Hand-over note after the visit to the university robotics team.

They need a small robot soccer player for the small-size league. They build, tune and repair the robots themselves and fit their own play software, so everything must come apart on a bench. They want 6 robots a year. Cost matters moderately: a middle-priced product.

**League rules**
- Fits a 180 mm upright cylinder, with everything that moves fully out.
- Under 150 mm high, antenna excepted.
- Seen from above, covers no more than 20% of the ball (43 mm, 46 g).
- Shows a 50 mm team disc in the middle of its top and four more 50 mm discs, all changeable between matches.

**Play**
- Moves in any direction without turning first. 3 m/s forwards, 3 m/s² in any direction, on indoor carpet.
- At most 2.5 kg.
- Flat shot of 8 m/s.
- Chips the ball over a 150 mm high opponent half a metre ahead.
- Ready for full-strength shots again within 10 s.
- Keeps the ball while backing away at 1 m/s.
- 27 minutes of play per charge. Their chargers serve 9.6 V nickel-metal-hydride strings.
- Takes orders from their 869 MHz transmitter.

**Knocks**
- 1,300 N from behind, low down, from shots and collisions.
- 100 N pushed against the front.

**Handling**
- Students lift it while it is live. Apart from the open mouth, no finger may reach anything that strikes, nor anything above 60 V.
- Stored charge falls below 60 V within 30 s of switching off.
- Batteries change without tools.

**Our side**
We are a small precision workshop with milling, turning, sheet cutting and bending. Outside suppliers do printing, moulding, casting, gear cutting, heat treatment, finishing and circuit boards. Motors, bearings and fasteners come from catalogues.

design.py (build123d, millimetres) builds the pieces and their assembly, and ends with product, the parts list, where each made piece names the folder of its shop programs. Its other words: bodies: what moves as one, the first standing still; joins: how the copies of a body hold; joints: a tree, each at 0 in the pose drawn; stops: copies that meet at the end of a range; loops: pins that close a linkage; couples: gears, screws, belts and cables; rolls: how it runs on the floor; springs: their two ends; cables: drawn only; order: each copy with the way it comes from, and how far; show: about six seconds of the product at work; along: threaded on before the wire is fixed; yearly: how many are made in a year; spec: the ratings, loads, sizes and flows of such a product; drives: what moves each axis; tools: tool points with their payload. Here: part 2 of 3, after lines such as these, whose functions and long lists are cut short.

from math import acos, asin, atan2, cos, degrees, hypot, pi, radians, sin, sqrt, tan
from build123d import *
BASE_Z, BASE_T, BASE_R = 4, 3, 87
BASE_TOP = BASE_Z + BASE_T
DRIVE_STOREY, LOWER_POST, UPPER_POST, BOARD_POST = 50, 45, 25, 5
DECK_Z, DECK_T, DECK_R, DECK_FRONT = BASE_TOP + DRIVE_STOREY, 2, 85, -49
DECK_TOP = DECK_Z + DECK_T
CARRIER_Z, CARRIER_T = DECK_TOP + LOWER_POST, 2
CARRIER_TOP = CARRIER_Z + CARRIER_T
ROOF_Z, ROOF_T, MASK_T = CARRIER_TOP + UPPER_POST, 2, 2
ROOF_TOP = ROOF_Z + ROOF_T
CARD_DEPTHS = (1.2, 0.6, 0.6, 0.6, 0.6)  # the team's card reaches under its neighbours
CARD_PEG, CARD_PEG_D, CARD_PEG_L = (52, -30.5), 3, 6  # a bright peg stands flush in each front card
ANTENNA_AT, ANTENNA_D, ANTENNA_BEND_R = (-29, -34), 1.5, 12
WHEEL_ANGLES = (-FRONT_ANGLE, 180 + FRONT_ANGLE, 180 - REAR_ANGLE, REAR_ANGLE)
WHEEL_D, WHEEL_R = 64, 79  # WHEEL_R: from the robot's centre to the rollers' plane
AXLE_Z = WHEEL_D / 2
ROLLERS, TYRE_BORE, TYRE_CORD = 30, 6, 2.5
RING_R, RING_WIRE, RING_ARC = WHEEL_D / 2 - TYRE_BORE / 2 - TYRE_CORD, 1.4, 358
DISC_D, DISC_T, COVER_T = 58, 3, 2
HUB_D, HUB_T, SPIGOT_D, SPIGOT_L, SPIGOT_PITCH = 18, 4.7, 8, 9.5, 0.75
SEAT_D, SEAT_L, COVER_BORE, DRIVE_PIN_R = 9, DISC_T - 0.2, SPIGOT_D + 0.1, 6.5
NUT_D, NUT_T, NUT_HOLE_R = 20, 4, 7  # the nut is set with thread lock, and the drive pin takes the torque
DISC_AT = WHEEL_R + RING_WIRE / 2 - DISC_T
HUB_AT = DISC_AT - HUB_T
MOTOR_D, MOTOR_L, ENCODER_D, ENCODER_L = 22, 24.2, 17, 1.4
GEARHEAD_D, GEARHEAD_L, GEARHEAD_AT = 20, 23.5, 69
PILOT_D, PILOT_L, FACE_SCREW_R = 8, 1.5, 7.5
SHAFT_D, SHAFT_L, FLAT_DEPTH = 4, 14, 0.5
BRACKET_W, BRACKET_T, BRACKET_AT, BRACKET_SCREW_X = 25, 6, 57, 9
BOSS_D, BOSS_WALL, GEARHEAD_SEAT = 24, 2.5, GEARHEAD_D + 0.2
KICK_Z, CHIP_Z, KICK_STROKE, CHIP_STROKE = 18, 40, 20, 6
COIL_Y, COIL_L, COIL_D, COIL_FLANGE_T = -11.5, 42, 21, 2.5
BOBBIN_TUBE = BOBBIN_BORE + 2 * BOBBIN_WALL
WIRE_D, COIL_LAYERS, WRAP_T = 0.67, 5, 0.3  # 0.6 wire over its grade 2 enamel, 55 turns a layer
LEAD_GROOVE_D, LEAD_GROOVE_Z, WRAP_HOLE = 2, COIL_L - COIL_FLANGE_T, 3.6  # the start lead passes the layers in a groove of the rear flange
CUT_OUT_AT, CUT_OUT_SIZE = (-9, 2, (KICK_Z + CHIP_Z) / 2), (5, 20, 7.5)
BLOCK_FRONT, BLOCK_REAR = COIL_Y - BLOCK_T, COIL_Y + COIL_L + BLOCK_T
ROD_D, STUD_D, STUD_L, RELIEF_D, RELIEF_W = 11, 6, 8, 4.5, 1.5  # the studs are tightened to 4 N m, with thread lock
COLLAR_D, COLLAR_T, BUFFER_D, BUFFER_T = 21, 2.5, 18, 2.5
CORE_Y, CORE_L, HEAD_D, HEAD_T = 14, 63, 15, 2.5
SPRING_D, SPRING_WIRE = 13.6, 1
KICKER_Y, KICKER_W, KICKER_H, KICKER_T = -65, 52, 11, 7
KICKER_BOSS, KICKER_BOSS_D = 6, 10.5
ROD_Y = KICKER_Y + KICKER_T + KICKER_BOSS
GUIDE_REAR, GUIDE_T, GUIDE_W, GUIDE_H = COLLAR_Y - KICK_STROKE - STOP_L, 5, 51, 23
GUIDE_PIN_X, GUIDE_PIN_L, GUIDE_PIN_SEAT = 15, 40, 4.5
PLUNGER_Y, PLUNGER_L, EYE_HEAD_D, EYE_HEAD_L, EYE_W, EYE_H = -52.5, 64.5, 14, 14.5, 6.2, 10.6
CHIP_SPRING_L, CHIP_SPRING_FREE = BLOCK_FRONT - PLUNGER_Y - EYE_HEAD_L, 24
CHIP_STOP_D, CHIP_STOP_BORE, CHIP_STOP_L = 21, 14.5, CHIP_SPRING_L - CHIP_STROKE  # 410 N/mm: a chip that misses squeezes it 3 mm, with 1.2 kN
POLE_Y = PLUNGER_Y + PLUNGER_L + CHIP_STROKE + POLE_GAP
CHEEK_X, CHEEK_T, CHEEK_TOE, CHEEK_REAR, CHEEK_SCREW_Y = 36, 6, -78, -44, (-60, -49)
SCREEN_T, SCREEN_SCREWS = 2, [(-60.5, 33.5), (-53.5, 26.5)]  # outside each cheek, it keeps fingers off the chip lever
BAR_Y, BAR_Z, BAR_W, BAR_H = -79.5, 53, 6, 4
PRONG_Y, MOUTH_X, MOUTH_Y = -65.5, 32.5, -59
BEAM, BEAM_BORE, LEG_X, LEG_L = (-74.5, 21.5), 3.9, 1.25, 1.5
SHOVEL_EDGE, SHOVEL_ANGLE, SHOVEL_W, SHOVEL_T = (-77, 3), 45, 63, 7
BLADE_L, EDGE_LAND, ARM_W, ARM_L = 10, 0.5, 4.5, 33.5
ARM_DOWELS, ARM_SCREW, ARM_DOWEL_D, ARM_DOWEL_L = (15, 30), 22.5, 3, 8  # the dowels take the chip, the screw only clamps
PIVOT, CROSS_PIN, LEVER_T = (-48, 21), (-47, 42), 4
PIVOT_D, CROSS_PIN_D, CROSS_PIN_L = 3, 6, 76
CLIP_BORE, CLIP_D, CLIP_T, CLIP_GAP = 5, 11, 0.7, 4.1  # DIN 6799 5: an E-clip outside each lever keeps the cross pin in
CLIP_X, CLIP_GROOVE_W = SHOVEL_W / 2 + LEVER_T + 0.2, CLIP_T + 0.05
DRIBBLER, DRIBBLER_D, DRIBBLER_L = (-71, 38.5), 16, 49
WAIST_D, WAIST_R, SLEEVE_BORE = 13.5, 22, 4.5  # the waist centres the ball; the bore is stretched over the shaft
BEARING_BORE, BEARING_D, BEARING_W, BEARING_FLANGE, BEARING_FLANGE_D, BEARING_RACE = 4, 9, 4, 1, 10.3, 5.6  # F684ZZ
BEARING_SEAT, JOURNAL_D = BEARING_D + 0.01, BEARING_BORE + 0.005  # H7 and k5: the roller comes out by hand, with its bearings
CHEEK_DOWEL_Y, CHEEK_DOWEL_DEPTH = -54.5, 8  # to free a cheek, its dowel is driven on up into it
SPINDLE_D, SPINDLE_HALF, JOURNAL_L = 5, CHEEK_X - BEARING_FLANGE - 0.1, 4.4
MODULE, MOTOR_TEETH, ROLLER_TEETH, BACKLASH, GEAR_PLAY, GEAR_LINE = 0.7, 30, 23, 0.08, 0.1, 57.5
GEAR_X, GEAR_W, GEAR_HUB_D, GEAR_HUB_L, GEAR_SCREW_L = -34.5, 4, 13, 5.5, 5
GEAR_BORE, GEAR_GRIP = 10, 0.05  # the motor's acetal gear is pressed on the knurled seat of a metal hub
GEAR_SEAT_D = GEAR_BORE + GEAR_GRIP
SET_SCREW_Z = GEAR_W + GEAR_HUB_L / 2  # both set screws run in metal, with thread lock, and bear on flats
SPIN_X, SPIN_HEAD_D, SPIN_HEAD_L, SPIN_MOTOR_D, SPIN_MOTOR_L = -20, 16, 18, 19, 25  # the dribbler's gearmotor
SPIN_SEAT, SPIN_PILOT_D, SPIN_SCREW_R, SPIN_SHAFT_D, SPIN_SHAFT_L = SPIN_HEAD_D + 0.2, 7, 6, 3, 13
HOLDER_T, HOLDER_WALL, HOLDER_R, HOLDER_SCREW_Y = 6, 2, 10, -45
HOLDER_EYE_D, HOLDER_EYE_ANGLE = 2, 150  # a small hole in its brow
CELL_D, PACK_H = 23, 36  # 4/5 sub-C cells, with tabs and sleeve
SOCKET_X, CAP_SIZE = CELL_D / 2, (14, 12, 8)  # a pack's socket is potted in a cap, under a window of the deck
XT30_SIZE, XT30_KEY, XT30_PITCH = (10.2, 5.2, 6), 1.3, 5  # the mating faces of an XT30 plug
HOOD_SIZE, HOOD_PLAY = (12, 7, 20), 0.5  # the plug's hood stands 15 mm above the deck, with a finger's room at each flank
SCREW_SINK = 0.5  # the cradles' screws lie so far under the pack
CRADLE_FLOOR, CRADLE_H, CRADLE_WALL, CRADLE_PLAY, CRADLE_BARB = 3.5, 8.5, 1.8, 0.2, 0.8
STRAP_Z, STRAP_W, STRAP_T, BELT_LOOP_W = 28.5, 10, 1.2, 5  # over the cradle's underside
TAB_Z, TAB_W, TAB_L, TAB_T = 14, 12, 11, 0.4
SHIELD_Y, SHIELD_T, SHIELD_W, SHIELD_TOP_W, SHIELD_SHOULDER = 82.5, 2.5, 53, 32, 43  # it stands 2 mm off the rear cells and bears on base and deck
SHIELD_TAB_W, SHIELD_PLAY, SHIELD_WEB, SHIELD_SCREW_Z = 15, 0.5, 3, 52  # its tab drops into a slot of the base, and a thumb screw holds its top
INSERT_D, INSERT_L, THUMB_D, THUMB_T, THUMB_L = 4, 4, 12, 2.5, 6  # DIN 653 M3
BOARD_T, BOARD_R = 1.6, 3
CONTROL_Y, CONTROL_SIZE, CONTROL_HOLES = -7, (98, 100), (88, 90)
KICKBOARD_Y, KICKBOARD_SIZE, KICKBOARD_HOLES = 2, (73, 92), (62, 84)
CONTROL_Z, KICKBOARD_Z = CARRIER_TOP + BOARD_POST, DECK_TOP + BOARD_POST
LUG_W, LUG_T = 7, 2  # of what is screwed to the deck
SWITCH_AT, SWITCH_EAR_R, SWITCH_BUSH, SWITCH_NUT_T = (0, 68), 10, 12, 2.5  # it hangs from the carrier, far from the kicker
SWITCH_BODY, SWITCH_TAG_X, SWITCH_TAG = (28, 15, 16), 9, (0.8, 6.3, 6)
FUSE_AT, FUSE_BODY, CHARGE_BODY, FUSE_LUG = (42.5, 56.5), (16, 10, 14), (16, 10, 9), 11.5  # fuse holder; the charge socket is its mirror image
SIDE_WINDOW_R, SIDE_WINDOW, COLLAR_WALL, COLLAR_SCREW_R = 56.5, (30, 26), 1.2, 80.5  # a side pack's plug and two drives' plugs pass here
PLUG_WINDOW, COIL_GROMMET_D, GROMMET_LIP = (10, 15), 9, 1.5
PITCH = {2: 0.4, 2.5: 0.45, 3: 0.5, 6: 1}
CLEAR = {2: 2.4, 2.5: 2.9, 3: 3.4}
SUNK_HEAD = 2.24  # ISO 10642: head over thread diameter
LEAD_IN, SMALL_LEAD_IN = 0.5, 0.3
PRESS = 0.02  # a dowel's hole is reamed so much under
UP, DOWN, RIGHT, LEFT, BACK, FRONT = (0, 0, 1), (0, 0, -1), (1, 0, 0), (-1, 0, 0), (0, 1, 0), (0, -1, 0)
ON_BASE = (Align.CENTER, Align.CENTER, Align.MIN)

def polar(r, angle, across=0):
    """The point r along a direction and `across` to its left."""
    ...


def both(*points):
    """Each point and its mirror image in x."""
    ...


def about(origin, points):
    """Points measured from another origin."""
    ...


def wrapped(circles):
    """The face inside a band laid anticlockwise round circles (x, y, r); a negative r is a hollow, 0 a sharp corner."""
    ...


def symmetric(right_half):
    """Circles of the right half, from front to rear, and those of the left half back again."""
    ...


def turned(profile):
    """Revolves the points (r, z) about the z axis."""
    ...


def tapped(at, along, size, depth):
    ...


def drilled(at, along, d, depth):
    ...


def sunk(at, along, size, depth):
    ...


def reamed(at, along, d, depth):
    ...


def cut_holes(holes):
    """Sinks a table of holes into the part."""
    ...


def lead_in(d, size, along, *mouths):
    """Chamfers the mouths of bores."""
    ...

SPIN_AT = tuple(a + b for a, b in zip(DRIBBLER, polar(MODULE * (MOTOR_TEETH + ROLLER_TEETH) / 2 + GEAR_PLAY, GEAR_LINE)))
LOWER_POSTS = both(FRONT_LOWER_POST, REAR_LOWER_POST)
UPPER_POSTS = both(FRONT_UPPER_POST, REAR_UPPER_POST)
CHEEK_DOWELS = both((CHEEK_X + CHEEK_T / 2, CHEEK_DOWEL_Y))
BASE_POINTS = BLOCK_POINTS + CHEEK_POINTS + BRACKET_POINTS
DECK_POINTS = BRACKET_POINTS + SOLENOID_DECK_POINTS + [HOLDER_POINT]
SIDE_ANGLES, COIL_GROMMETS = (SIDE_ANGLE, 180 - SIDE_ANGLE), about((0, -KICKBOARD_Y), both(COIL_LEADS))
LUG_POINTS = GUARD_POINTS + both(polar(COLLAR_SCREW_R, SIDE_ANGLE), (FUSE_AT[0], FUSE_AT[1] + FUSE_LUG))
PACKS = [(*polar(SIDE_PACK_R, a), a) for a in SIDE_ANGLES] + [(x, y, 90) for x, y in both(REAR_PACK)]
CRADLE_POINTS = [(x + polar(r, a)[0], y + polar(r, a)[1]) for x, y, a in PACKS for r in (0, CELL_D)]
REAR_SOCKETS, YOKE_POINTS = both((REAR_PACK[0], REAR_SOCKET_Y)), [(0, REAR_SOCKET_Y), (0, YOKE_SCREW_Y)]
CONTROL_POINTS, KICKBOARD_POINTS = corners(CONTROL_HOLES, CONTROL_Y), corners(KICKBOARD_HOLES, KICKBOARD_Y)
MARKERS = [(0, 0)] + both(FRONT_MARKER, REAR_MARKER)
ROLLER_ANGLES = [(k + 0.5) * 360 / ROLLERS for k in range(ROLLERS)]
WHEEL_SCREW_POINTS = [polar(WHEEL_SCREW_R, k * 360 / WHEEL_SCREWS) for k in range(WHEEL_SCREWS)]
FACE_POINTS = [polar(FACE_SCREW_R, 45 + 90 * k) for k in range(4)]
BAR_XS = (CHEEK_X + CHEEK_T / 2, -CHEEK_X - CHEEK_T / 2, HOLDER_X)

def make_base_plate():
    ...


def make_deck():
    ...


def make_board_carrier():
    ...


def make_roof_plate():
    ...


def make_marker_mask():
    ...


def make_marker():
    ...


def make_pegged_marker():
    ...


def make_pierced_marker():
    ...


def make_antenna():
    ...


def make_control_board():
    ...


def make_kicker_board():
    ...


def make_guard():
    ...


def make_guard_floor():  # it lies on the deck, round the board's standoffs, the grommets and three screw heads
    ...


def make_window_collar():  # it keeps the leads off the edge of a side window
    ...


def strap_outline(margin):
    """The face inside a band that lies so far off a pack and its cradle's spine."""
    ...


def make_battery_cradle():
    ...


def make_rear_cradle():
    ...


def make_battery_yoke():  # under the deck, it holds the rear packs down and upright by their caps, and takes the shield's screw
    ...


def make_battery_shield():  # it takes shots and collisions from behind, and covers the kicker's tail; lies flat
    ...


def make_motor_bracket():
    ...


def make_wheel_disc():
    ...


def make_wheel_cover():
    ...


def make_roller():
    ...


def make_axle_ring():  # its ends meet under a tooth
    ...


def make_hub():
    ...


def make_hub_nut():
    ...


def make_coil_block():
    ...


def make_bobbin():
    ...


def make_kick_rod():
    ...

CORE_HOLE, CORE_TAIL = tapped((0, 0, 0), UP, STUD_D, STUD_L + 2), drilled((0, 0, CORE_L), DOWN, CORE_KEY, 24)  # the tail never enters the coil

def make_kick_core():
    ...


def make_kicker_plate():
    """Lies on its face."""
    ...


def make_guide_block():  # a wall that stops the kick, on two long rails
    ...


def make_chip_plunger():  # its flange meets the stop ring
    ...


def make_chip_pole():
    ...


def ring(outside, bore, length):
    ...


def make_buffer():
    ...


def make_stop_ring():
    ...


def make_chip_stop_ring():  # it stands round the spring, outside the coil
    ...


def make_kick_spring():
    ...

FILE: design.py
def make_chip_spring():
    return ring(SPRING_D, SPRING_D - 2 * SPRING_WIRE, CHIP_SPRING_L)


# ================================================================ mouth
def shovel_outline():
    half, inner = SHOVEL_W / 2, SHOVEL_W / 2 - ARM_W
    return wrapped(symmetric([(half, EDGE_LAND, 0), (half - 1, ARM_L - 1, 1), (inner + 1, ARM_L - 1, 1), (inner - 1.7, BLADE_L + 1.7, -1.7)]))


ARM_HOLES = [hole for side in (1, -1) for hole in (
    tapped((side * SHOVEL_W / 2, ARM_SCREW, SHOVEL_T / 2), (-side, 0, 0), 3, ARM_W + 1),
    *(reamed((side * SHOVEL_W / 2, s, SHOVEL_T / 2), (-side, 0, 0), ARM_DOWEL_D - PRESS, ARM_W + 1.5) for s in ARM_DOWELS))]
BLADE_HOLE = drilled((0, BLADE_L / 2, 0), UP, 2.5, 2)  # it is blind, and leaves the sole whole where the chip stretches it


def make_chip_shovel():
    """Lies on its face."""
    with BuildPart() as part:
        extrude(shovel_outline(), SHOVEL_T)
        with BuildSketch(Plane.YZ):  # the sole, parallel to the floor
            Polygon((0, 0), (SHOVEL_T / tan(radians(SHOVEL_ANGLE)), SHOVEL_T), (0, SHOVEL_T))
        extrude(amount=SHOVEL_W, both=True, mode=Mode.SUBTRACT)
        cut_holes([BLADE_HOLE] + ARM_HOLES)
    return part.part


*LEVER_DOWELS, LEVER_SCREW = about(about(SHOVEL_EDGE, [PIVOT])[0], [polar(s, SHOVEL_ANGLE, -SHOVEL_T / 2) for s in (*ARM_DOWELS, ARM_SCREW)])
LEVER_PIN, PIVOT_BORE, LEVER_DOWEL_BORE = about(PIVOT, [CROSS_PIN])[0], PIVOT_D + 0.1, ARM_DOWEL_D + 0.02
CROSS_PIN_BORE = CROSS_PIN_D + 0.05  # the pin slips through both levers
CHIP_SWING = degrees(asin((LEVER_PIN[0] + CHIP_STROKE) / hypot(*LEVER_PIN)) - atan2(*LEVER_PIN))


def lever_outline():
    heel = BASE_TOP - PIVOT[1] + 1.5
    return wrapped([(-13, heel, 1.5), (-9, heel, 1.5), (0, 0, 4), (*LEVER_PIN, 5.5), (*LEVER_DOWELS[0], 3.6)])


def chip_lever(side):
    with BuildPart() as part:
        extrude(lever_outline(), LEVER_T, dir=(0, 0, side))
        Hole(PIVOT_BORE / 2)
        with Locations(LEVER_PIN):
            Hole(CROSS_PIN_BORE / 2)
        with Locations(*LEVER_DOWELS):
            Hole(LEVER_DOWEL_BORE / 2)
        cut_holes([sunk((*LEVER_SCREW, side * LEVER_T), (0, 0, -side), 3, LEVER_T)])
    return part.part


def make_right_chip_lever():
    return chip_lever(1)


def make_left_chip_lever():
    return chip_lever(-1)


def make_cross_pin():
    with BuildPart() as part:
        Cylinder(CROSS_PIN_D / 2, CROSS_PIN_L)
        chamfer(part.edges().filter_by(GeomType.CIRCLE), SMALL_LEAD_IN)
        with BuildSketch(Plane.XZ), Locations(*((CLIP_BORE / 2, side * (CLIP_X + CLIP_GROOVE_W / 2)) for side in (1, -1))):  # the clips' grooves
            Rectangle(CROSS_PIN_D, CLIP_GROOVE_W, align=(Align.MIN, Align.CENTER))
        revolve(axis=Axis.Z, mode=Mode.SUBTRACT)
    return part.part


def cheek_outline():
    toe = PRONG_Y - 3
    return wrapped(about(DRIBBLER, [
        (CHEEK_TOE + 1, BASE_Z + 1, 1), (toe - 2, BASE_Z + 1, 1), (toe + 2.7, BASE_TOP - 3.2, -3.2), (CHEEK_REAR, BASE_TOP, 0), (CHEEK_REAR - 4, PIVOT[1] + 2, 4),
        (BAR_Y + 7, BAR_Z - 3, 3), (BAR_Y, BAR_Z, 0), (BAR_Y + 4, 45, 4), (CHEEK_TOE - 6, 31, -6)]))


CHEEK_PIVOT, CHEEK_BEAM = about(DRIBBLER, [PIVOT, BEAM])
SCREEN_POINTS = about(DRIBBLER, SCREEN_SCREWS)
CHEEK_HOLES = [tapped((y - DRIBBLER[0], BASE_TOP - DRIBBLER[1], CHEEK_T / 2), BACK, 3, 6.5) for y in CHEEK_SCREW_Y] + [
    tapped((BAR_Y + BAR_W / 2 - DRIBBLER[0], BAR_Z - DRIBBLER[1], CHEEK_T / 2), FRONT, 2, 5), reamed((CHEEK_DOWEL_Y - DRIBBLER[0], BASE_TOP - DRIBBLER[1], CHEEK_T / 2), BACK, 2.02, CHEEK_DOWEL_DEPTH),
    *(tapped((*p, CHEEK_T), DOWN, 3, CHEEK_T + 1) for p in SCREEN_POINTS)]


def make_cheek():
    with BuildPart() as part:
        extrude(cheek_outline(), CHEEK_T)
        Hole(BEARING_SEAT / 2)
        lead_in(BEARING_SEAT, SMALL_LEAD_IN, UP, (0, 0, 0))
        lead_in(BEARING_SEAT, SMALL_LEAD_IN, DOWN, (0, 0, CHEEK_T))
        with Locations(CHEEK_PIVOT):
            Hole((PIVOT_D - PRESS) / 2)
        with Locations(CHEEK_BEAM):
            Hole(BEAM_BORE / 2)
        cut_holes(CHEEK_HOLES)
    return part.part


def screen_outline():
    front, rear, top = -67, -49.5, DECK_Z - 1.5
    upper, lower = SCREEN_SCREWS
    return wrapped(about(DRIBBLER, [(*lower, 3.5), (rear, 28, 1), (rear, top, 1), (front, top, 1), (front, 48.5, 1), (*upper, 3.5)]))


def make_lever_screen():
    with BuildPart() as part:
        extrude(screen_outline(), SCREEN_T)
        with Locations(*SCREEN_POINTS):
            Hole(CLEAR[3] / 2)
    return part.part


BAR_L, BAR_HOLES = 2 * (CHEEK_X + CHEEK_T), [sunk((x, 0, BAR_H / 2), DOWN, 2, BAR_H + 1) for x in BAR_XS]


def make_cross_bar():
    with BuildPart() as part:
        Box(BAR_L, BAR_W, BAR_H)
        cut_holes(BAR_HOLES)
    return part.part


def holder_outline():
    (nose, lip), (shoulder, top), (tail, _) = about(SPIN_AT, [(BAR_Y + 0.5, BAR_Z), (BAR_Y + BAR_W, DECK_Z), (HOLDER_SCREW_Y + 3.5, 0)])
    with BuildSketch() as face:
        Polygon((nose, lip - 4), (0, lip - 4), (0, top - 6), (tail, top - 6), (tail, top), (shoulder, top), (shoulder, lip), (nose, lip))
        Circle(HOLDER_R)
        fillet(face.vertices().filter_by(lambda v: abs(hypot(v.X, v.Y) - HOLDER_R) < 1e-3 and abs(v.Y) > 1), 1.2)
        with Locations((shoulder - 0.5, lip + 0.5)):  # relief for the bar's edge
            Circle(1.1, mode=Mode.SUBTRACT)
    return face.sketch


HOLDER_HOLES = [tapped((BAR_Y + BAR_W / 2 - SPIN_AT[0], BAR_Z - SPIN_AT[1], HOLDER_T / 2), FRONT, 2, 5), tapped((HOLDER_SCREW_Y - SPIN_AT[0], DECK_Z - SPIN_AT[1], HOLDER_T / 2), FRONT, 3, 7),
                drilled((*polar(HOLDER_R, HOLDER_EYE_ANGLE), (HOLDER_T + HOLDER_WALL) / 2), (*polar(-1, HOLDER_EYE_ANGLE), 0), HOLDER_EYE_D, 3)]
SPIN_POINTS = [polar(SPIN_SCREW_R, a) for a in (0, 180)]


def make_dribbler_bracket():
    with BuildPart() as part:
        extrude(holder_outline(), HOLDER_T)
        with Locations((0, 0, HOLDER_T)):
            CounterBoreHole(SPIN_PILOT_D / 2, SPIN_SEAT / 2, HOLDER_T - HOLDER_WALL)
        lead_in(SPIN_SEAT, SMALL_LEAD_IN, DOWN, (0, 0, HOLDER_T))
        with Locations(*SPIN_POINTS):
            Hole(1.1)
        cut_holes(HOLDER_HOLES)
    return part.part


SPINDLE_FLAT_Z, SPINDLE_FLAT_L = GEAR_X + SET_SCREW_Z, 4.5


def make_dribbler_shaft():
    r, journal, end = SPINDLE_D / 2, JOURNAL_D / 2, SPINDLE_HALF + JOURNAL_L
    half = [(r, SPINDLE_HALF), (journal, SPINDLE_HALF), (journal, end - 0.3), (journal - 0.3, end), (0, end)]
    with BuildPart() as part:
        turned([(x, -z) for x, z in reversed(half)] + half)
        with Locations((r, 0, SPINDLE_FLAT_Z)):
            Box(2 * FLAT_DEPTH, SPINDLE_D, SPINDLE_FLAT_L, mode=Mode.SUBTRACT)
    return part.part


def make_dribbler_sleeve():
    with BuildPart() as part:
        with BuildSketch(Plane.XZ):
            with Locations((SLEEVE_BORE / 2, 0)):
                Rectangle((DRIBBLER_D - SLEEVE_BORE) / 2, DRIBBLER_L, align=(Align.MIN, Align.CENTER))
            with Locations((WAIST_D / 2 + WAIST_R, 0)):
                Circle(WAIST_R, mode=Mode.SUBTRACT)
        revolve(axis=Axis.Z)
    return part.part


def gear_outline(teeth):
    """Involute teeth of 20 degrees, the first on +x."""
    pitch, angle = MODULE * teeth / 2, radians(20)
    base, root, tip = pitch * cos(angle), pitch - 1.25 * MODULE, pitch + MODULE

    def half(r):
        at = acos(min(base / r, 1))
        return degrees((pi * MODULE - 2 * BACKLASH) / 4 / pitch + tan(angle) - angle - tan(at) + at)

    with BuildSketch() as face:
        with BuildLine():
            for k in range(teeth):
                a, b = 360 * k / teeth, 360 * (k + 1) / teeth
                for side in (-1, 1):
                    Line(polar(root, a + side * half(base)), polar(base, a + side * half(base)))
                    ThreePointArc(*(polar(r, a + side * half(r)) for r in (base, pitch, tip)))
                ThreePointArc(polar(tip, a - half(tip)), polar(tip, a), polar(tip, a + half(tip)))
                ThreePointArc(polar(root, a + half(base)), polar(root, (a + b) / 2), polar(root, b - half(base)))
        make_face()
    return face.sketch


GEAR_HOLE = tapped((GEAR_HUB_D / 2, 0, SET_SCREW_Z), LEFT, 2, GEAR_HUB_D / 2 - 0.5)


def shaft_seat(bore):
    """Cuts a gear hub's bore and the hole of its set screw."""
    cut_holes([drilled((0, 0, 0), UP, bore, GEAR_W + GEAR_HUB_L), GEAR_HOLE])
    lead_in(bore, SMALL_LEAD_IN, DOWN, (0, 0, GEAR_W + GEAR_HUB_L))


def make_motor_gear():
    with BuildPart() as part:
        extrude(gear_outline(MOTOR_TEETH), GEAR_W)
        Hole(GEAR_BORE / 2)
        lead_in(GEAR_BORE, SMALL_LEAD_IN, DOWN, (0, 0, GEAR_W))
    return part.part


def make_gear_hub():
    seat, hub, top = GEAR_SEAT_D / 2, GEAR_HUB_D / 2, GEAR_W + GEAR_HUB_L
    with BuildPart() as part:
        turned([(0, 0), (seat - SMALL_LEAD_IN, 0), (seat, SMALL_LEAD_IN), (seat, GEAR_W), (hub, GEAR_W), (hub, top - SMALL_LEAD_IN), (hub - SMALL_LEAD_IN, top), (0, top)])
        shaft_seat(SPIN_SHAFT_D)
    return part.part


def make_roller_gear():  # it runs dry on the acetal gear
    with BuildPart() as part:
        extrude(gear_outline(ROLLER_TEETH), GEAR_W)
        Cylinder(GEAR_HUB_D / 2, GEAR_W + GEAR_HUB_L, align=ON_BASE)
        shaft_seat(SPINDLE_D)
    return part.part


# ================================================================ bought parts
def make_drive_motor():
    """Motor and encoder; z = 0 is the gearhead's face."""
    back = -GEARHEAD_L - MOTOR_L
    with BuildPart() as part:
        turned([(0, back - ENCODER_L), (ENCODER_D / 2, back - ENCODER_L), (ENCODER_D / 2, back), (MOTOR_D / 2 - 0.5, back), (MOTOR_D / 2, back + 0.5), (MOTOR_D / 2, -GEARHEAD_L), (0, -GEARHEAD_L)])
    return part.part


def gearhead(case, pilot, shaft, points, size, depth):
    """case: the points (r, z) from its rear end to its mounting face at z = 0."""
    with BuildPart() as part:
        turned([(0, case[0][1]), *case, (pilot / 2 - 0.01, 0), (pilot / 2 - 0.01, PILOT_L), (0, PILOT_L)])
        cut_holes([drilled((0, 0, PILOT_L), DOWN, shaft + 0.05, PILOT_L + 8)] + [drilled((*p, 0), DOWN, size, depth) for p in points])
    return part.part


def output_shaft(d, length, flat_angle):
    with BuildPart() as part:
        turned([(0, -8), (d / 2 - 0.005, -8), (d / 2 - 0.005, length - 0.3), (d / 2 - 0.3, length), (0, length)])
        with PolarLocations(d / 2, 1, flat_angle), Locations((0, 0, 3)):
            Box(2 * FLAT_DEPTH, d, length, align=ON_BASE, mode=Mode.SUBTRACT)
    return part.part


def make_gearhead():
    return gearhead([(GEARHEAD_D / 2, -GEARHEAD_L), (GEARHEAD_D / 2, 0)], PILOT_D, SHAFT_D, FACE_POINTS, 2.5, 4.5)


def make_dribbler_motor():
    case = [(SPIN_MOTOR_D / 2, -SPIN_HEAD_L - SPIN_MOTOR_L), (SPIN_MOTOR_D / 2, -SPIN_HEAD_L), (SPIN_HEAD_D / 2, -SPIN_HEAD_L), (SPIN_HEAD_D / 2, 0)]
    return gearhead(case, SPIN_PILOT_D, SPIN_SHAFT_D, SPIN_POINTS, 2, 4)


def make_tyre():
    with BuildPart() as part:
        Torus((TYRE_BORE + TYRE_CORD) / 2, TYRE_CORD / 2)
    return part.part


def make_winding():
    return ring(BOBBIN_TUBE + 2 * COIL_LAYERS * WIRE_D, BOBBIN_TUBE, COIL_L - 2 * COIL_FLANGE_T)


def make_coil_wrap():
    with BuildPart() as part:
        add(ring(COIL_D + 2 * WRAP_T, COIL_D, COIL_L))
        cut_holes([drilled((COIL_D, 0, LEAD_GROOVE_Z - 0.5), LEFT, WRAP_HOLE, COIL_D)])
    return part.part


def make_cut_out():  # drawn with the silicone that beds it on both coils
    with BuildPart() as part:
        Box(*CUT_OUT_SIZE)
        with Locations(*((-CUT_OUT_AT[0], 0, z - CUT_OUT_AT[2]) for z in (KICK_Z, CHIP_Z))):
            Cylinder(COIL_D / 2 + WRAP_T, COIL_L, rotation=(90, 0, 0), mode=Mode.SUBTRACT)
    return part.part


def make_bearing_outer():
    with BuildPart() as part:
        Cylinder(BEARING_D / 2, BEARING_W, align=ON_BASE)
        Cylinder(BEARING_FLANGE_D / 2, BEARING_FLANGE, align=ON_BASE)
        Hole(BEARING_RACE / 2 + 0.05)
    return part.part


def xt30():
    """The keyed outline of the plug."""
    with BuildSketch() as face:
        Rectangle(*XT30_SIZE[:2])
        chamfer(face.vertices().group_by(Axis.X)[0], XT30_KEY)
    return face.sketch


def make_battery_pack():
    with BuildPart() as part:
        with BuildSketch():
            with Locations((0, 0), (CELL_D, 0)):
                Circle(CELL_D / 2)
            Rectangle(CELL_D, 18, align=(Align.MIN, Align.CENTER))
        extrude(amount=PACK_H)
        chamfer(part.edges().group_by(Axis.Z)[-1], 0.7)
        with Locations((SOCKET_X, 0, PACK_H)):
            Box(*CAP_SIZE, align=ON_BASE)
        extrude(Pos(SOCKET_X, 0, PACK_H + CAP_SIZE[2]) * xt30(), -XT30_SIZE[2], mode=Mode.SUBTRACT)
    return part.part


def make_battery_plug():
    with BuildPart() as part:
        with BuildSketch():
            RectangleRounded(*HOOD_SIZE[:2], 1)
        extrude(amount=HOOD_SIZE[2])
        extrude(xt30(), -XT30_SIZE[2])
        with BuildSketch(Plane.YZ), Locations((0, HOOD_SIZE[2] - 7)), GridLocations(HOOD_SIZE[1], 3, 2, 4):  # grooves for the fingers
            Rectangle(1, 1.5)
        extrude(amount=HOOD_SIZE[0], both=True, mode=Mode.SUBTRACT)
    return part.part


def make_strap():
    with BuildPart() as part:
        extrude(strap_outline(STRAP_T), STRAP_W)
        extrude(strap_outline(0), STRAP_W, mode=Mode.SUBTRACT)
    return part.part


def make_pull_tab():  # stuck round the end of a side pack, which lies too deep between the wheels to be pinched
    with BuildPart() as part:
        with BuildSketch():
            Circle(CELL_D / 2 + TAB_T)
            Rectangle(CELL_D, 2 * CELL_D, align=(Align.MAX, Align.CENTER), mode=Mode.SUBTRACT)
            Rectangle(CELL_D / 2 + TAB_L, 2 * TAB_T, align=(Align.MIN, Align.CENTER))
            Circle(CELL_D / 2, mode=Mode.SUBTRACT)
        extrude(amount=TAB_W)
    return part.part


def make_switch():
    """z = 0 is the top of its body."""
    with BuildPart() as part:
        turned([(0, 0), (SWITCH_BUSH / 2, 0), (SWITCH_BUSH / 2, 11), (2, 11), (2.8, 26), (1.8, 28), (0, 28)])
        with Locations((0, 0, -SWITCH_BODY[2])):
            Box(*SWITCH_BODY, align=ON_BASE)
            with Locations(*both((SWITCH_TAG_X, 0))):
                Box(*SWITCH_TAG, align=(Align.CENTER, Align.CENTER, Align.MAX))
    return part.part


def make_switch_nut():
    with BuildPart() as part:
        with BuildSketch():
            RegularPolygon(7, 6, major_radius=False)
        extrude(amount=SWITCH_NUT_T)
        Hole(SWITCH_BUSH / 2)
    return part.part


def lugged_case(size):
    """A case with one screw lug, toward +x."""
    with BuildPart() as part:
        Box(*size, align=ON_BASE)
        with BuildSketch():
            SlotCenterPoint((FUSE_LUG / 2, 0), (FUSE_LUG, 0), LUG_W)
            with Locations((FUSE_LUG, 0)):
                Circle(CLEAR[3] / 2, mode=Mode.SUBTRACT)
        extrude(amount=LUG_T)
    return part.part


def make_fuse_holder():
    with BuildPart() as part:
        add(lugged_case(FUSE_BODY))
        with Locations((0, 0, FUSE_BODY[2])):  # the mini blade fuse
            Box(11, 4, 8.5, align=ON_BASE)
    return part.part


def make_charge_socket():  # XT30
    with BuildPart() as part:
        add(lugged_case(CHARGE_BODY))
        with Locations((0, 0, CHARGE_BODY[2])):
            Box(*XT30_SIZE, align=ON_BASE)
        cut_holes([drilled((side * XT30_PITCH / 2, 0, CHARGE_BODY[2] + XT30_SIZE[2]), DOWN, 2, XT30_SIZE[2]) for side in (1, -1)])
    return part.part


def make_grommet():
    with BuildPart() as part:
        for margin, z, height, mode in ((GROMMET_LIP, -GROMMET_LIP, GROMMET_LIP, Mode.ADD), (0, 0, DECK_T, Mode.ADD), (GROMMET_LIP, DECK_T, GROMMET_LIP, Mode.ADD),
                                        (-GROMMET_LIP, -GROMMET_LIP, DECK_T + 2 * GROMMET_LIP, Mode.SUBTRACT)):
            with BuildSketch(Plane.XY.offset(z)):
                Circle(COIL_GROMMET_D / 2 + margin)
            extrude(amount=height, mode=mode)
        chamfer(part.edges().group_by(Axis.Z)[0] + part.edges().group_by(Axis.Z)[-1], 0.6)
    return part.part


def make_beam_diode():
    with BuildPart() as part:
        turned([(0, 0), (1.9, 0), (1.9, 1), (1.5, 1), (1.5, 3.7), (0, 3.7)])
        with Locations((0, 0, 3.7)):
            Sphere(1.5)
        with Locations(*((x, 0, -LEG_L) for x in (-LEG_X, LEG_X))):
            Box(0.5, 0.5, LEG_L, align=ON_BASE)
    return part.part


def socket(z, across_flats, depth):
    with BuildSketch(Plane.XY.offset(z)) as hexagon:
        RegularPolygon(across_flats / 2, 6, major_radius=False)
    extrude(hexagon.sketch, -depth, mode=Mode.SUBTRACT)


def screw(d, length, head):
    """A shank down from z = 0, under the head's points (r, z)."""
    turned([(0, -length), (0.4 * d, -length), (d / 2, 0.1 * d - length), *head, (0, head[-1][1])])


def sunk_screw(d, length):
    rim = SUNK_HEAD * d / 2
    with BuildPart() as part:
        screw(d, length, [(d / 2, d / 2 - rim), (rim, 0)])
        socket(0, {2: 1.3, 2.5: 1.5, 3: 2}[d], 0.4 * d)
    return part.part


def button_screw(length):
    with BuildPart() as part:
        screw(3, length, [(1.5, 0), (2.85, 0), (2.85, 0.4), (2.3, 1.2), (1.4, 1.65)])
        socket(1.65, 2, 1.1)
    return part.part


def pan_screw(length, slotted):
    height = 1.8 if slotted else 2.4
    with BuildPart() as part:
        screw(3, length, [(1.5, 0), (2.8, 0), (2.8, 0.6 * height), (2.1, height)])
        with Locations((0, 0, height)):
            for size in [(6, 0.8)] if slotted else [(3, 0.7), (0.7, 3)]:
                Box(*size, height, mode=Mode.SUBTRACT)
    return part.part


def cap_screw(d, length):
    with BuildPart() as part:
        screw(d, length, [(d / 2, 0), (0.95 * d, 0), (0.95 * d, d)])
        socket(d, 1.5, d / 2)
    return part.part


def make_thumb_screw():
    with BuildPart() as part:
        screw(3, THUMB_L, [(1.5, 0), (THUMB_D / 2, 0), (THUMB_D / 2, THUMB_T - 0.4), (THUMB_D / 2 - 0.4, THUMB_T)])
    return part.part


def make_insert():
    with BuildPart() as part:
        Cylinder(INSERT_D / 2, INSERT_L, align=(Align.CENTER, Align.CENTER, Align.MAX))
        Hole(1.5)
    return part.part


def set_screw(d, length):
    with BuildPart() as part:
        screw(d, length, [(d / 2, 0)])
        socket(0, {2: 0.9, 3: 1.5}[d], d / 2)
    return part.part


def dowel(d, length):
    with BuildPart() as part:
        Cylinder(d / 2, length, align=ON_BASE)
        chamfer(part.edges().filter_by(GeomType.CIRCLE), d / 10)
    return part.part


def make_clip():
    with BuildPart() as part:
        with BuildSketch():
            Circle(CLIP_D / 2)
            Circle(CLIP_BORE / 2, mode=Mode.SUBTRACT)
            Rectangle(CLIP_D, CLIP_GAP, align=(Align.MIN, Align.CENTER), mode=Mode.SUBTRACT)
        extrude(amount=CLIP_T)
    return part.part


def hexagon_post(length, tapped_depth, stud):
    """M3 standoff or nut, 5.5 across flats."""
    with BuildPart() as part:
        with BuildSketch():
            RegularPolygon(2.75, 6, major_radius=False)
        extrude(amount=length)
        cut_holes([drilled((0, 0, length), DOWN, 3, tapped_depth)])
        if stud:
            Cylinder(1.5, stud, align=(Align.CENTER, Align.CENTER, Align.MAX))
    return part.part


# ================================================================ places
def facing(at, way):
    """A place whose z axis points along `way`."""
    return Plane(at, z_dir=way).location


def along_y(y, z, x=0):
    return Location((x, y, z), (-90, 0, 0))


def across(x, point=(0, 0), turn=0):
    """z along +x, with the sketch's x and y on the robot's y and z."""
    return Pos(x, *point) * Plane.YZ.location * Rot(0, 0, turn)


def upright(y, z):
    """z along -y, with the sketch's x and y on the robot's x and z."""
    return Pos(0, y, z) * Plane.XZ.location


AXLES = [Plane((0, 0, AXLE_Z), x_dir=polar(1, a + 90), z_dir=polar(1, a)).location for a in WHEEL_ANGLES]
ROLLER_PLACES = [axle * Rot(0, 0, a) * Location((RING_R, 0, WHEEL_R), (90, 0, 0)) for axle in AXLES for a in ROLLER_ANGLES]
PACK_PLACES = [Location((x, y, BASE_TOP), (0, 0, a)) for x, y, a in PACKS]
PLUG_PLACES = [place * Pos(SOCKET_X, 0, CRADLE_FLOOR + PACK_H + CAP_SIZE[2]) for place in PACK_PLACES]
SWITCH_Z, CASE_PLACES = CARRIER_Z - SWITCH_NUT_T, [Location((*p, DECK_TOP), (0, 0, 90)) for p in both(FUSE_AT)]
COIL_PLACES = [along_y(COIL_Y, z) * Rot(0, 0, turn) for z, turn in ((KICK_Z, 180), (CHIP_Z, 0))]
CARD_PLACES = [Pos(*p, ROOF_TOP - depth) for p, depth in zip(MARKERS, CARD_DEPTHS)]
MOTOR_GEAR_PLACE = across(GEAR_X, SPIN_AT, GEAR_LINE)
ROLLER_TURN = GEAR_LINE + 180  # with an odd number of teeth, a gap then faces the motor
ROLLER_GEAR_PLACE = across(GEAR_X, DRIBBLER, ROLLER_TURN)
BEARING_PLACES = [facing((side * (CHEEK_X - BEARING_FLANGE), *DRIBBLER), (side, 0, 0)) for side in (1, -1)]
BEAM_PLACES = [Plane((side * (CHEEK_X + CHEEK_T), *BEAM), x_dir=BACK, z_dir=(-side, 0, 0)).location for side in (1, -1)]
FLIP, STUD, NUT_H = Rot(180, 0, 0), 6, 2.4
NUTS = [(*p, DECK_Z) for p in LOWER_POSTS + KICKBOARD_POINTS] + [(*p, CARRIER_Z) for p in UPPER_POSTS + CONTROL_POINTS]

if __name__ == "__main__":
    bracket, motor, head, shaft = make_motor_bracket(), make_drive_motor(), make_gearhead(), output_shaft(SHAFT_D, SHAFT_L, 90)
    hub, hub_nut, disc, cover, axle_ring, roller, tyre = make_hub(), make_hub_nut(), make_wheel_disc(), make_wheel_cover(), make_axle_ring(), make_roller(), make_tyre()
    block, bobbin, winding, wrap, cheek, screen = make_coil_block(), make_bobbin(), make_winding(), make_coil_wrap(), make_cheek(), make_lever_screen()
    cradle, rear_cradle, pack, battery_plug, marker, diode = make_battery_cradle(), make_rear_cradle(), make_battery_pack(), make_battery_plug(), make_marker(), make_beam_diode()
    strap, pull_tab, window_collar, grommet, switch_nut = make_strap(), make_pull_tab(), make_window_collar(), make_grommet(), make_switch_nut()
    outer_ring, inner_ring, arm_dowel, clip = make_bearing_outer(), ring(BEARING_RACE, BEARING_BORE, BEARING_W), dowel(ARM_DOWEL_D, ARM_DOWEL_L), make_clip()
    base_screw, cradle_screw, face_screw, bar_screw = sunk_screw(3, 8), sunk_screw(3, 6), sunk_screw(2.5, 6), sunk_screw(2, 8)

    deck_screw, board_screw, roof_screw, wheel_screw, spin_screw = button_screw(8), button_screw(5), pan_screw(10, False), pan_screw(5, True), cap_screw(2, 5)
    hub_screw, gear_screw, drive_pin, guide_pin, pivot_pin = set_screw(3, 6), set_screw(2, GEAR_SCREW_L), dowel(2, 6), dowel(3, GUIDE_PIN_L), dowel(PIVOT_D, 10)
    lower_post, upper_post = hexagon_post(LOWER_POST, 8, STUD), hexagon_post(UPPER_POST, 8, STUD)
    board_post, nut = hexagon_post(BOARD_POST, 4, STUD), hexagon_post(NUT_H, NUT_H, 0)

    assembly = Compound(children=[
        Pos(0, 0, BASE_Z) * make_base_plate(),  # Base plate-1
        Pos(0, 0, DECK_Z) * make_deck(),  # Deck-1
        Pos(0, 0, CARRIER_Z) * make_board_carrier(),  # Board carrier-1
        Pos(0, 0, ROOF_Z) * make_roof_plate(),  # Roof plate-1
        Pos(0, 0, ROOF_TOP) * make_marker_mask(),  # Marker mask-1
        CARD_PLACES[0] * marker,  # Blue team marker-1
        CARD_PLACES[1] * make_pegged_marker(),  # Pink marker-1
        CARD_PLACES[2] * make_pierced_marker(),  # Pierced green marker-1
        CARD_PLACES[3] * marker,  # Black marker-1
        CARD_PLACES[4] * marker,  # Green marker-1
        *[Pos(*p, ROOF_TOP - CARD_PEG_L) * dowel(CARD_PEG_D, CARD_PEG_L) for p in both(CARD_PEG)],  # Card peg
        Pos(*ANTENNA_AT, CONTROL_Z - 1) * make_antenna(),  # Antenna-1
        Pos(0, CONTROL_Y, CONTROL_Z) * make_control_board(),  # Control board-1
        Pos(0, KICKBOARD_Y, KICKBOARD_Z) * make_kicker_board(),  # Kicker board-1
        Pos(0, 0, DECK_TOP) * make_guard(),  # Guard-1
        Pos(0, 0, DECK_TOP) * make_guard_floor(),  # Guard floor-1
        Pos(*SWITCH_AT, SWITCH_Z) * make_switch(),  # Main switch-1
        *[Pos(*SWITCH_AT, z) * switch_nut for z in (SWITCH_Z, CARRIER_TOP)],  # Switch nut
        CASE_PLACES[0] * make_fuse_holder(),  # Fuse holder-1
        CASE_PLACES[1] * make_charge_socket(),  # Charge socket-1
        *[place * cradle for place in PACK_PLACES[:2]],  # Battery cradle
        *[place * rear_cradle for place in PACK_PLACES[2:]],  # Rear cradle
        Pos(0, 0, DECK_Z) * make_battery_yoke(),  # Battery yoke-1
        along_y(SHIELD_Y, SHIELD_SCREW_Z) * make_insert(),  # Yoke insert-1
        upright(SHIELD_Y + SHIELD_T, BASE_Z) * make_battery_shield(),  # Battery shield-1
        along_y(SHIELD_Y + SHIELD_T, SHIELD_SCREW_Z) * make_thumb_screw(),  # Thumb screw-1
        *[place * Pos(0, 0, CRADLE_FLOOR) * pack for place in PACK_PLACES],  # Battery pack
        *[place * battery_plug for place in PLUG_PLACES],  # Battery plug
        *[place * Pos(0, 0, STRAP_Z) * strap for place in PACK_PLACES[:2]],  # Battery strap
        *[place * Pos(CELL_D, 0, TAB_Z) * pull_tab for place in PACK_PLACES[:2]],  # Pull tab
        *[Location((*polar(SIDE_WINDOW_R, a), DECK_TOP), (0, 0, a)) * window_collar for a in SIDE_ANGLES],  # Window collar
        *[Pos(*p, DECK_Z) * grommet for p in COIL_GROMMETS],  # Grommet
        *[axle * Pos(0, 0, BRACKET_AT) * bracket for axle in AXLES],  # Motor bracket
        *[axle * Pos(0, 0, GEARHEAD_AT) * motor for axle in AXLES],  # Drive motor with encoder
        *[axle * Pos(0, 0, GEARHEAD_AT) * head for axle in AXLES],  # Gearhead
        *[axle * Pos(0, 0, GEARHEAD_AT) * shaft for axle in AXLES],  # Gearhead shaft
        *[axle * Pos(*p, GEARHEAD_AT + BOSS_WALL) * face_screw for axle in AXLES for p in FACE_POINTS],  # Gearhead screw, thread lock
        *[axle * Pos(0, 0, HUB_AT) * hub for axle in AXLES],  # Hub
        *[axle * facing((0, SHAFT_D / 2 - FLAT_DEPTH + 6, HUB_AT + HUB_T / 2), BACK) * hub_screw for axle in AXLES],  # Hub set screw, thread lock
        *[axle * Pos(DRIVE_PIN_R, 0, DISC_AT - 3.5) * drive_pin for axle in AXLES],  # Drive pin
        *[axle * Pos(0, 0, DISC_AT) * disc for axle in AXLES],  # Wheel disc
        *[axle * Pos(0, 0, DISC_AT + DISC_T) * cover for axle in AXLES],  # Wheel cover
        *[axle * Location((0, 0, WHEEL_R), (0, 0, 180 - RING_ARC / 2)) * axle_ring for axle in AXLES],  # Axle ring
        *[axle * Pos(*p, DISC_AT + DISC_T + COVER_T) * wheel_screw for axle in AXLES for p in WHEEL_SCREW_POINTS],  # Wheel screw, thread lock
        *[axle * Pos(0, 0, DISC_AT + DISC_T + COVER_T) * hub_nut for axle in AXLES],  # Hub nut
        *[place * roller for place in ROLLER_PLACES],  # Roller
        *[place * tyre for place in ROLLER_PLACES],  # Tyre
        Pos(0, BLOCK_FRONT) * Rot(0, 0, 180) * upright(0, BASE_TOP) * block,  # Coil block-1
        upright(BLOCK_REAR, BASE_TOP) * block,  # Coil block-2
        *[place * bobbin for place in COIL_PLACES],  # Bobbin
        *[place * Pos(0, 0, COIL_FLANGE_T) * winding for place in COIL_PLACES],  # Solenoid winding
        *[place * wrap for place in COIL_PLACES],  # Coil wrap
        Pos(CUT_OUT_AT) * make_cut_out(),  # Thermal cut-out-1
        Pos(0, GUIDE_REAR, BASE_TOP) * make_guide_block(),  # Guide block-1
        along_y(BLOCK_FRONT - BUFFER_T, KICK_Z) * make_buffer(),  # Buffer-1
        along_y(GUIDE_REAR, KICK_Z) * make_stop_ring(),  # Stop ring-1
        along_y(ROD_Y, KICK_Z) * make_kick_rod(),  # Kick rod-1
        along_y(CORE_Y, KICK_Z) * make_kick_core(),  # Kick core-1
        along_y(BLOCK_REAR, KICK_Z) * make_kick_spring(),  # Kick spring-1
        along_y(KICKER_Y, KICK_Z) * make_kicker_plate(),  # Kicker plate-1
        *[along_y(KICKER_Y + KICKER_T - GUIDE_PIN_SEAT, KICK_Z, x) * guide_pin for x in (GUIDE_PIN_X, -GUIDE_PIN_X)],  # Guide pin
        along_y(PLUNGER_Y, CHIP_Z) * make_chip_plunger(),  # Chip plunger-1
        along_y(PLUNGER_Y + EYE_HEAD_L, CHIP_Z) * make_chip_spring(),  # Chip spring-1
        along_y(POLE_Y, CHIP_Z) * make_chip_pole(),  # Chip pole-1
        along_y(BLOCK_FRONT - CHIP_STOP_L, CHIP_Z) * make_chip_stop_ring(),  # Chip stop ring-1
        Location((0, *SHOVEL_EDGE), (SHOVEL_ANGLE, 180, 0)) * make_chip_shovel(),  # Chip shovel-1
        across(SHOVEL_W / 2, PIVOT) * make_right_chip_lever(),  # Right chip lever-1
        across(-SHOVEL_W / 2, PIVOT) * make_left_chip_lever(),  # Left chip lever-1
        *[across(side * (SHOVEL_W / 2 + LEVER_T), PIVOT) * facing((*LEVER_SCREW, 0), (0, 0, side)) * base_screw for side in (1, -1)],  # Lever screw, thread lock
        *[across(side * SHOVEL_W / 2, PIVOT) * Pos(*p, -ARM_DOWEL_L / 2) * arm_dowel for side in (1, -1) for p in LEVER_DOWELS],  # Arm dowel
        across(0, CROSS_PIN) * make_cross_pin(),  # Cross pin-1
        *[across(x, CROSS_PIN, -90) * clip for x in (CLIP_X, -CLIP_X - CLIP_T)],  # Cross pin clip
        *[facing((side * (CHEEK_X + CHEEK_T), *PIVOT), (-side, 0, 0)) * pivot_pin for side in (1, -1)],  # Pivot pin
        *[across(x, DRIBBLER) * cheek for x in (CHEEK_X, -CHEEK_X - CHEEK_T)],  # Cheek
        *[Pos(*p, BASE_Z) * drive_pin for p in CHEEK_DOWELS],  # Cheek dowel
        *[across(x, DRIBBLER) * screen for x in (CHEEK_X + CHEEK_T, -CHEEK_X - CHEEK_T - SCREEN_T)],  # Lever screen
        *[facing((side * (CHEEK_X + CHEEK_T + SCREEN_T), *p), (side, 0, 0)) * board_screw for side in (1, -1) for p in SCREEN_SCREWS],  # Screen screw, thread lock
        BEAM_PLACES[0] * diode,  # Ball beam emitter-1
        BEAM_PLACES[1] * diode,  # Ball beam sensor-1
        Pos(0, BAR_Y + BAR_W / 2, BAR_Z + BAR_H / 2) * make_cross_bar(),  # Cross bar-1
        *[Pos(x, BAR_Y + BAR_W / 2, BAR_Z + BAR_H) * bar_screw for x in BAR_XS],  # Bar screw, thread lock
        across(SPIN_X - HOLDER_WALL, SPIN_AT) * make_dribbler_bracket(),  # Dribbler bracket-1
        across(SPIN_X, SPIN_AT) * FLIP * make_dribbler_motor(),  # Dribbler motor-1
        across(SPIN_X, SPIN_AT, GEAR_LINE) * FLIP * output_shaft(SPIN_SHAFT_D, SPIN_SHAFT_L, 0),  # Dribbler motor shaft-1
        *[across(SPIN_X - HOLDER_WALL, SPIN_AT) * Pos(*p) * FLIP * spin_screw for p in SPIN_POINTS],  # Dribbler motor screw, thread lock
        MOTOR_GEAR_PLACE * make_gear_hub(),  # Gear hub-1
        MOTOR_GEAR_PLACE * make_motor_gear(),  # Motor gear-1
        ROLLER_GEAR_PLACE * make_roller_gear(),  # Roller gear-1
        *[place * facing((d / 2 - FLAT_DEPTH + GEAR_SCREW_L, 0, SET_SCREW_Z), RIGHT) * gear_screw for place, d in ((MOTOR_GEAR_PLACE, SPIN_SHAFT_D), (ROLLER_GEAR_PLACE, SPINDLE_D))],  # Gear set screw
        across(0, DRIBBLER, ROLLER_TURN) * make_dribbler_shaft(),  # Dribbler shaft-1
        across(0, DRIBBLER) * make_dribbler_sleeve(),  # Dribbler sleeve-1
        *[place * outer_ring for place in BEARING_PLACES],  # Bearing outer ring
        *[place * inner_ring for place in BEARING_PLACES],  # Bearing inner ring
        *[Pos(*p, DECK_TOP) * lower_post for p in LOWER_POSTS],  # Lower post
        *[Pos(*p, CARRIER_TOP) * upper_post for p in UPPER_POSTS],  # Upper post
        *[Pos(*p, z) * board_post for z, points in ((DECK_TOP, KICKBOARD_POINTS), (CARRIER_TOP, CONTROL_POINTS)) for p in points],  # Board standoff
        *[Pos(x, y, z - NUT_H) * nut for x, y, z in NUTS],  # Nut, thread lock
        *[Pos(*p, BASE_Z) * FLIP * base_screw for p in BASE_POINTS],  # Base screw, thread lock
        *[Pos(*p, DECK_TOP + LUG_T) * board_screw for p in LUG_POINTS],  # Lug screw, thread lock
        *[Pos(*p, DECK_Z - LUG_T) * FLIP * board_screw for p in YOKE_POINTS],  # Yoke screw, thread lock
        *[Pos(*p, BASE_TOP + CRADLE_FLOOR - SCREW_SINK) * cradle_screw for p in CRADLE_POINTS],  # Cradle screw, thread lock
        *[Pos(*p, z) * deck_screw for z, points in ((DECK_TOP, DECK_POINTS), (CARRIER_TOP, LOWER_POSTS)) for p in points],  # Deck screw, thread lock
        *[Pos(*p, z + BOARD_T) * board_screw for z, points in ((KICKBOARD_Z, KICKBOARD_POINTS), (CONTROL_Z, CONTROL_POINTS)) for p in points],  # Board screw, thread lock
        *[Pos(*p, ROOF_TOP + MASK_T) * roof_screw for p in UPPER_POSTS],  # Roof screw
    ])


# ================================================================ product
def made(material, finish, folder):
    return {"folder": folder, "material": material, "finish": finish}


def thread(male, d, start, end, pitch=None):
    return {"male": male, "d": d, "pitch": pitch or PITCH[d], "from": list(start), "to": list(end)}


def standoff(length, tapped_depth=8):
    return {"bought": f"hexagon standoff M3 x {length}, male-female", "material": "aluminium", "finish": "aluminium",
            "threads": [thread(False, 3, (0, 0, length), (0, 0, length - tapped_depth)), thread(True, 3, (0, 0, 0), (0, 0, -STUD))]}


def hardened_pin(d, length):
    return {"bought": f"hardened and ground dowel pin DIN 6325 {d} x {length}, 60 HRC", "material": "bearing steel 100Cr6", "finish": "steel"}


def named(piece, *numbers):
    return [f"{piece}-{n}" for n in numbers]


def span(piece, first, count):
    return named(piece, *range(first, first + count))


def put(copies, way=None, travel=30, **more):
    return {"put": [copies] if isinstance(copies, str) else copies} | ({"from": list(way), "travel": travel} if way else {}) | more


def group(name, *steps):
    return {"group": name, "steps": list(steps)}


def base_screws(points):
    return put([f"Base screw, thread lock-{BASE_POINTS.index(p) + 1}" for p in points], DOWN, 12)


def axis_of(place, local=UP):
    return tuple((place * Pos(local)).position - place.position)


def opposite(way):
    return tuple(-v for v in way)


AL, AL7, STEEL = "aluminium 6061-T6", "aluminium 7075-T6", "free-cutting steel 11SMnPb30"
BLACK, GREY = "#1e1e1e anodised", "#46484c anodised"
DRIVE_UNIT = "coreless DC gear motor 2224, 6 V run at 10 V, planetary gearhead 14:1 with ball bearings, encoder 64 pulses"
SPIN_UNIT = "coreless DC gear motor 19 mm, 9 V 2.5 W, planetary gearhead 4.4:1"
FLANGED = "flanged ball bearing F684ZZ 4 x 9 x 4"
WHEELS = ("front right wheel", "front left wheel", "rear left wheel", "rear right wheel")
WHEEL_RATED, WHEEL_PEAK, WHEEL_SPEED = 0.056, 0.4, 950 * 6  # N m, N m, degrees a second

pieces = {
    "Base plate": made(AL, BLACK, "base_plate"),
    "Deck": made(AL, BLACK, "deck"),
    "Board carrier": made(AL, BLACK, "board_carrier"),
    "Roof plate": made("ABS", "#232323 plastic", "roof_plate"),
    "Marker mask": made("ABS", "#232323 plastic", "marker_mask"),
    "Blue team marker": made("card", "#3c96dc card", "marker"),
    "Pink marker": made("card", "#fa3c8c card", "pegged_marker"),
    "Green marker": made("card", "#28f046 card", "marker"),
    "Black marker": made("card", "#262626 card", "marker"),
    "Pierced green marker": made("card", "#28f046 card", "pierced_marker"),
    "Antenna": made("brass C260", "black paint", "antenna"),
    "Control board": made("FR4", "green", "control_board"),
    "Kicker board": made("FR4", "green", "kicker_board"),
    "Battery cradle": made("PA12", "black plastic", "battery_cradle"),
    "Rear cradle": made("PA12", "black plastic", "rear_cradle"),
    "Battery yoke": made("PA12", "black plastic", "battery_yoke"),
    "Battery shield": made(AL7, BLACK, "battery_shield"),
    "Guard": made("PA12", "black plastic", "guard"),
    "Guard floor": made("PC V0", "black plastic", "guard_floor"),
    "Window collar": made("PA12", "black plastic", "window_collar"),
    "Motor bracket": made(AL, BLACK, "motor_bracket"),
    "Hub": made(AL7, "aluminium", "hub") | {"threads": [thread(True, SPIGOT_D, (0, 0, HUB_T + SPIGOT_L), (0, 0, HUB_T + DISC_T + 1), SPIGOT_PITCH)]},
    "Hub nut": made(AL7, GREY, "hub_nut") | {"threads": [thread(False, SPIGOT_D, (0, 0, 0), (0, 0, NUT_T), SPIGOT_PITCH)]},
    "Wheel disc": made(AL7, GREY, "wheel_disc"),
    "Wheel cover": made(AL7, GREY, "wheel_cover"),
    "Axle ring": made("stainless spring steel 301", "stainless steel", "axle_ring"),
    "Roller": made(AL, "aluminium", "roller"),
    "Coil block": made(AL7, "aluminium", "coil_block"),
    "Bobbin": made("phenolic laminate", "#3a281e plastic", "bobbin"),
    "Guide block": made(AL7, BLACK, "guide_block"),
    "Buffer": made("rubber NBR", "black rubber", "buffer"),
    "Stop ring": made("TPU", "black rubber", "stop_ring"),
    "Kick rod": made(AL7, "aluminium", "kick_rod") | {"threads": [thread(True, STUD_D, (0, 0, z + way * RELIEF_W), (0, 0, z + way * STUD_L)) for z, way in ((0, -1), (CORE_Y - ROD_Y, 1))]},
    "Kick core": made(STEEL, "blackened steel", "kick_core") | {"threads": [thread(False, STUD_D, (0, 0, 0), (0, 0, CORE_HOLE["tap_depth"]))]},
    "Kick spring": made("spring steel", "steel", "kick_spring"),
    "Kicker plate": made(AL7, GREY, "kicker_plate") | {"threads": [thread(False, STUD_D, (0, 0, KICKER_T + KICKER_BOSS), (0, 0, KICKER_T + KICKER_BOSS - STUD_L - 1.5))]},
    "Chip plunger": made(STEEL, "blackened steel", "chip_plunger"),
    "Chip spring": made("spring steel", "steel", "chip_spring"),
    "Chip pole": made(STEEL, "blackened steel", "chip_pole"),
    "Chip stop ring": made("TPU", "black rubber", "chip_stop_ring"),
    "Chip shovel": made(AL7, "aluminium", "chip_shovel"),
    "Right chip lever": made(AL7, BLACK, "right_chip_lever"),
    "Left chip lever": made(AL7, BLACK, "left_chip_lever"),
    "Cross pin": made("bearing steel 100Cr6", "steel", "cross_pin"),
    "Cheek": made(AL, "aluminium", "cheek"),
    "Lever screen": made(AL, BLACK, "lever_screen"),
    "Cross bar": made(AL, "aluminium", "cross_bar"),
    "Dribbler bracket": made(AL, "aluminium", "dribbler_bracket"),
    "Motor gear": made("acetal (POM)", "black plastic", "motor_gear"),
    "Gear hub": made(AL7, BLACK, "gear_hub"),
    "Roller gear": made(AL7, BLACK, "roller_gear"),
    "Dribbler shaft": made("alloy steel 42CrMo4", "blackened steel", "dribbler_shaft"),
    "Dribbler sleeve": made("silicone", "black rubber", "dribbler_sleeve"),
    "Drive motor with encoder": {"bought": DRIVE_UNIT, "material": "steel", "finish": "black paint", "grams": 46},
    "Gearhead": {"bought": DRIVE_UNIT, "material": "steel", "finish": "#326eb4 paint", "grams": 36, "threads": [thread(False, 2.5, (*p, 0), (*p, -4.5)) for p in FACE_POINTS]},
    "Gearhead shaft": {"bought": DRIVE_UNIT, "material": "steel", "finish": "steel", "grams": 2},
    "Dribbler motor": {"bought": SPIN_UNIT, "material": "steel", "finish": "#3a3a46 paint", "grams": 52, "threads": [thread(False, 2, (*p, 0), (*p, -4)) for p in SPIN_POINTS]},
    "Dribbler motor shaft": {"bought": SPIN_UNIT, "material": "steel", "finish": "steel", "grams": 1},
    "Solenoid winding": {"bought": "enamelled copper wire 0.6 mm, grade 2, class 200, coil of 275 turns in 5 layers, 0.92 ohm", "material": "copper", "finish": "copper", "grams": 40},
    "Coil wrap": {"bought": "polyimide insulating tape, 0.06 mm, 5 turns, 5 kV a layer", "material": "PET", "finish": "#b4641e plastic", "grams": 1.2},
    "Thermal cut-out": {"bought": "thermal cut-out 90 C, 5 A, normally closed, in an insulating case", "material": "PBT-GF30", "finish": "white plastic", "grams": 1.5},
    "Battery pack": {"bought": "NiMH battery pack, 2 cells 4/5 sub-C, 2.4 V 2 Ah, in an insulating shrink sleeve, with a keyed XT30 socket potted in a cap", "material": "PVC", "finish": "#3c414b plastic", "grams": 88},
    "Battery plug": {"bought": "keyed XT30 plug with a ribbed grip hood, 15 A, 30 A for a moment", "material": "PA6", "finish": "black plastic", "grams": 2},
    "Battery strap": {"bought": "hook-and-loop strap 10 x 160", "material": "fabric", "finish": "black fabric", "grams": 1},
    "Pull tab": {"bought": "self-adhesive cloth tape 12 mm, doubled into a tab", "material": "fabric", "finish": "black fabric", "grams": 0.2},
    "Main switch": {"bought": "toggle switch, one pole, 25 A 28 V DC, 12 mm bush, solder lugs", "material": "steel", "finish": "nickel", "grams": 22, "threads": [thread(True, SWITCH_BUSH, (0, 0, 11), (0, 0, 0), 0.75)]},
    "Switch nut": {"bought": "panel nut M12 x 0.75, 14 across flats", "material": "brass", "finish": "nickel", "threads": [thread(False, SWITCH_BUSH, (0, 0, 0), (0, 0, SWITCH_NUT_T), 0.75)]},
    "Fuse holder": {"bought": "blade fuse holder 30 A with a screw lug, and a mini blade fuse 20 A 32 V", "material": "PA6", "finish": "black plastic", "grams": 5},
    "Charge socket": {"bought": "keyed XT30 socket with a screw lug, 15 A, with sunk contacts", "material": "PA6", "finish": "#e6b422 plastic", "grams": 3},
    "Grommet": {"bought": "open cable grommet, 6 mm bore, for a 9 mm hole in 2 mm sheet", "material": "rubber", "finish": "black rubber"},
    "Ball beam emitter": {"bought": "infrared LED 3 mm, 940 nm, 20 mA 0.03 W", "material": "PC", "finish": "clear", "grams": 0.2},
    "Ball beam sensor": {"bought": "phototransistor 3 mm, 940 nm", "material": "PC", "finish": "black plastic", "grams": 0.2},
    "Bearing outer ring": {"bought": FLANGED, "material": "steel", "finish": "steel"},
    "Bearing inner ring": {"bought": FLANGED, "material": "steel", "finish": "steel"},
    "Tyre": {"bought": f"ORING {TYRE_BORE}x{TYRE_CORD}"},
    "Lower post": standoff(LOWER_POST),
    "Upper post": standoff(UPPER_POST),
    "Board standoff": standoff(BOARD_POST, 4),
    "Nut, thread lock": {"bought": "ISO4032 M3"},
    "Base screw, thread lock": {"bought": "ISO10642 M3x8"},
    "Lug screw, thread lock": {"bought": "ISO7380 M3x5"},
    "Yoke screw, thread lock": {"bought": "ISO7380 M3x5"},
    "Yoke insert": {"bought": f"INSERT M3x{INSERT_L}"},
    "Thumb screw": {"bought": f"flat knurled thumb screw DIN 653 M3 x {THUMB_L}", "material": "steel", "finish": "blackened steel", "threads": [thread(True, 3, (0, 0, 0), (0, 0, -THUMB_L))]},
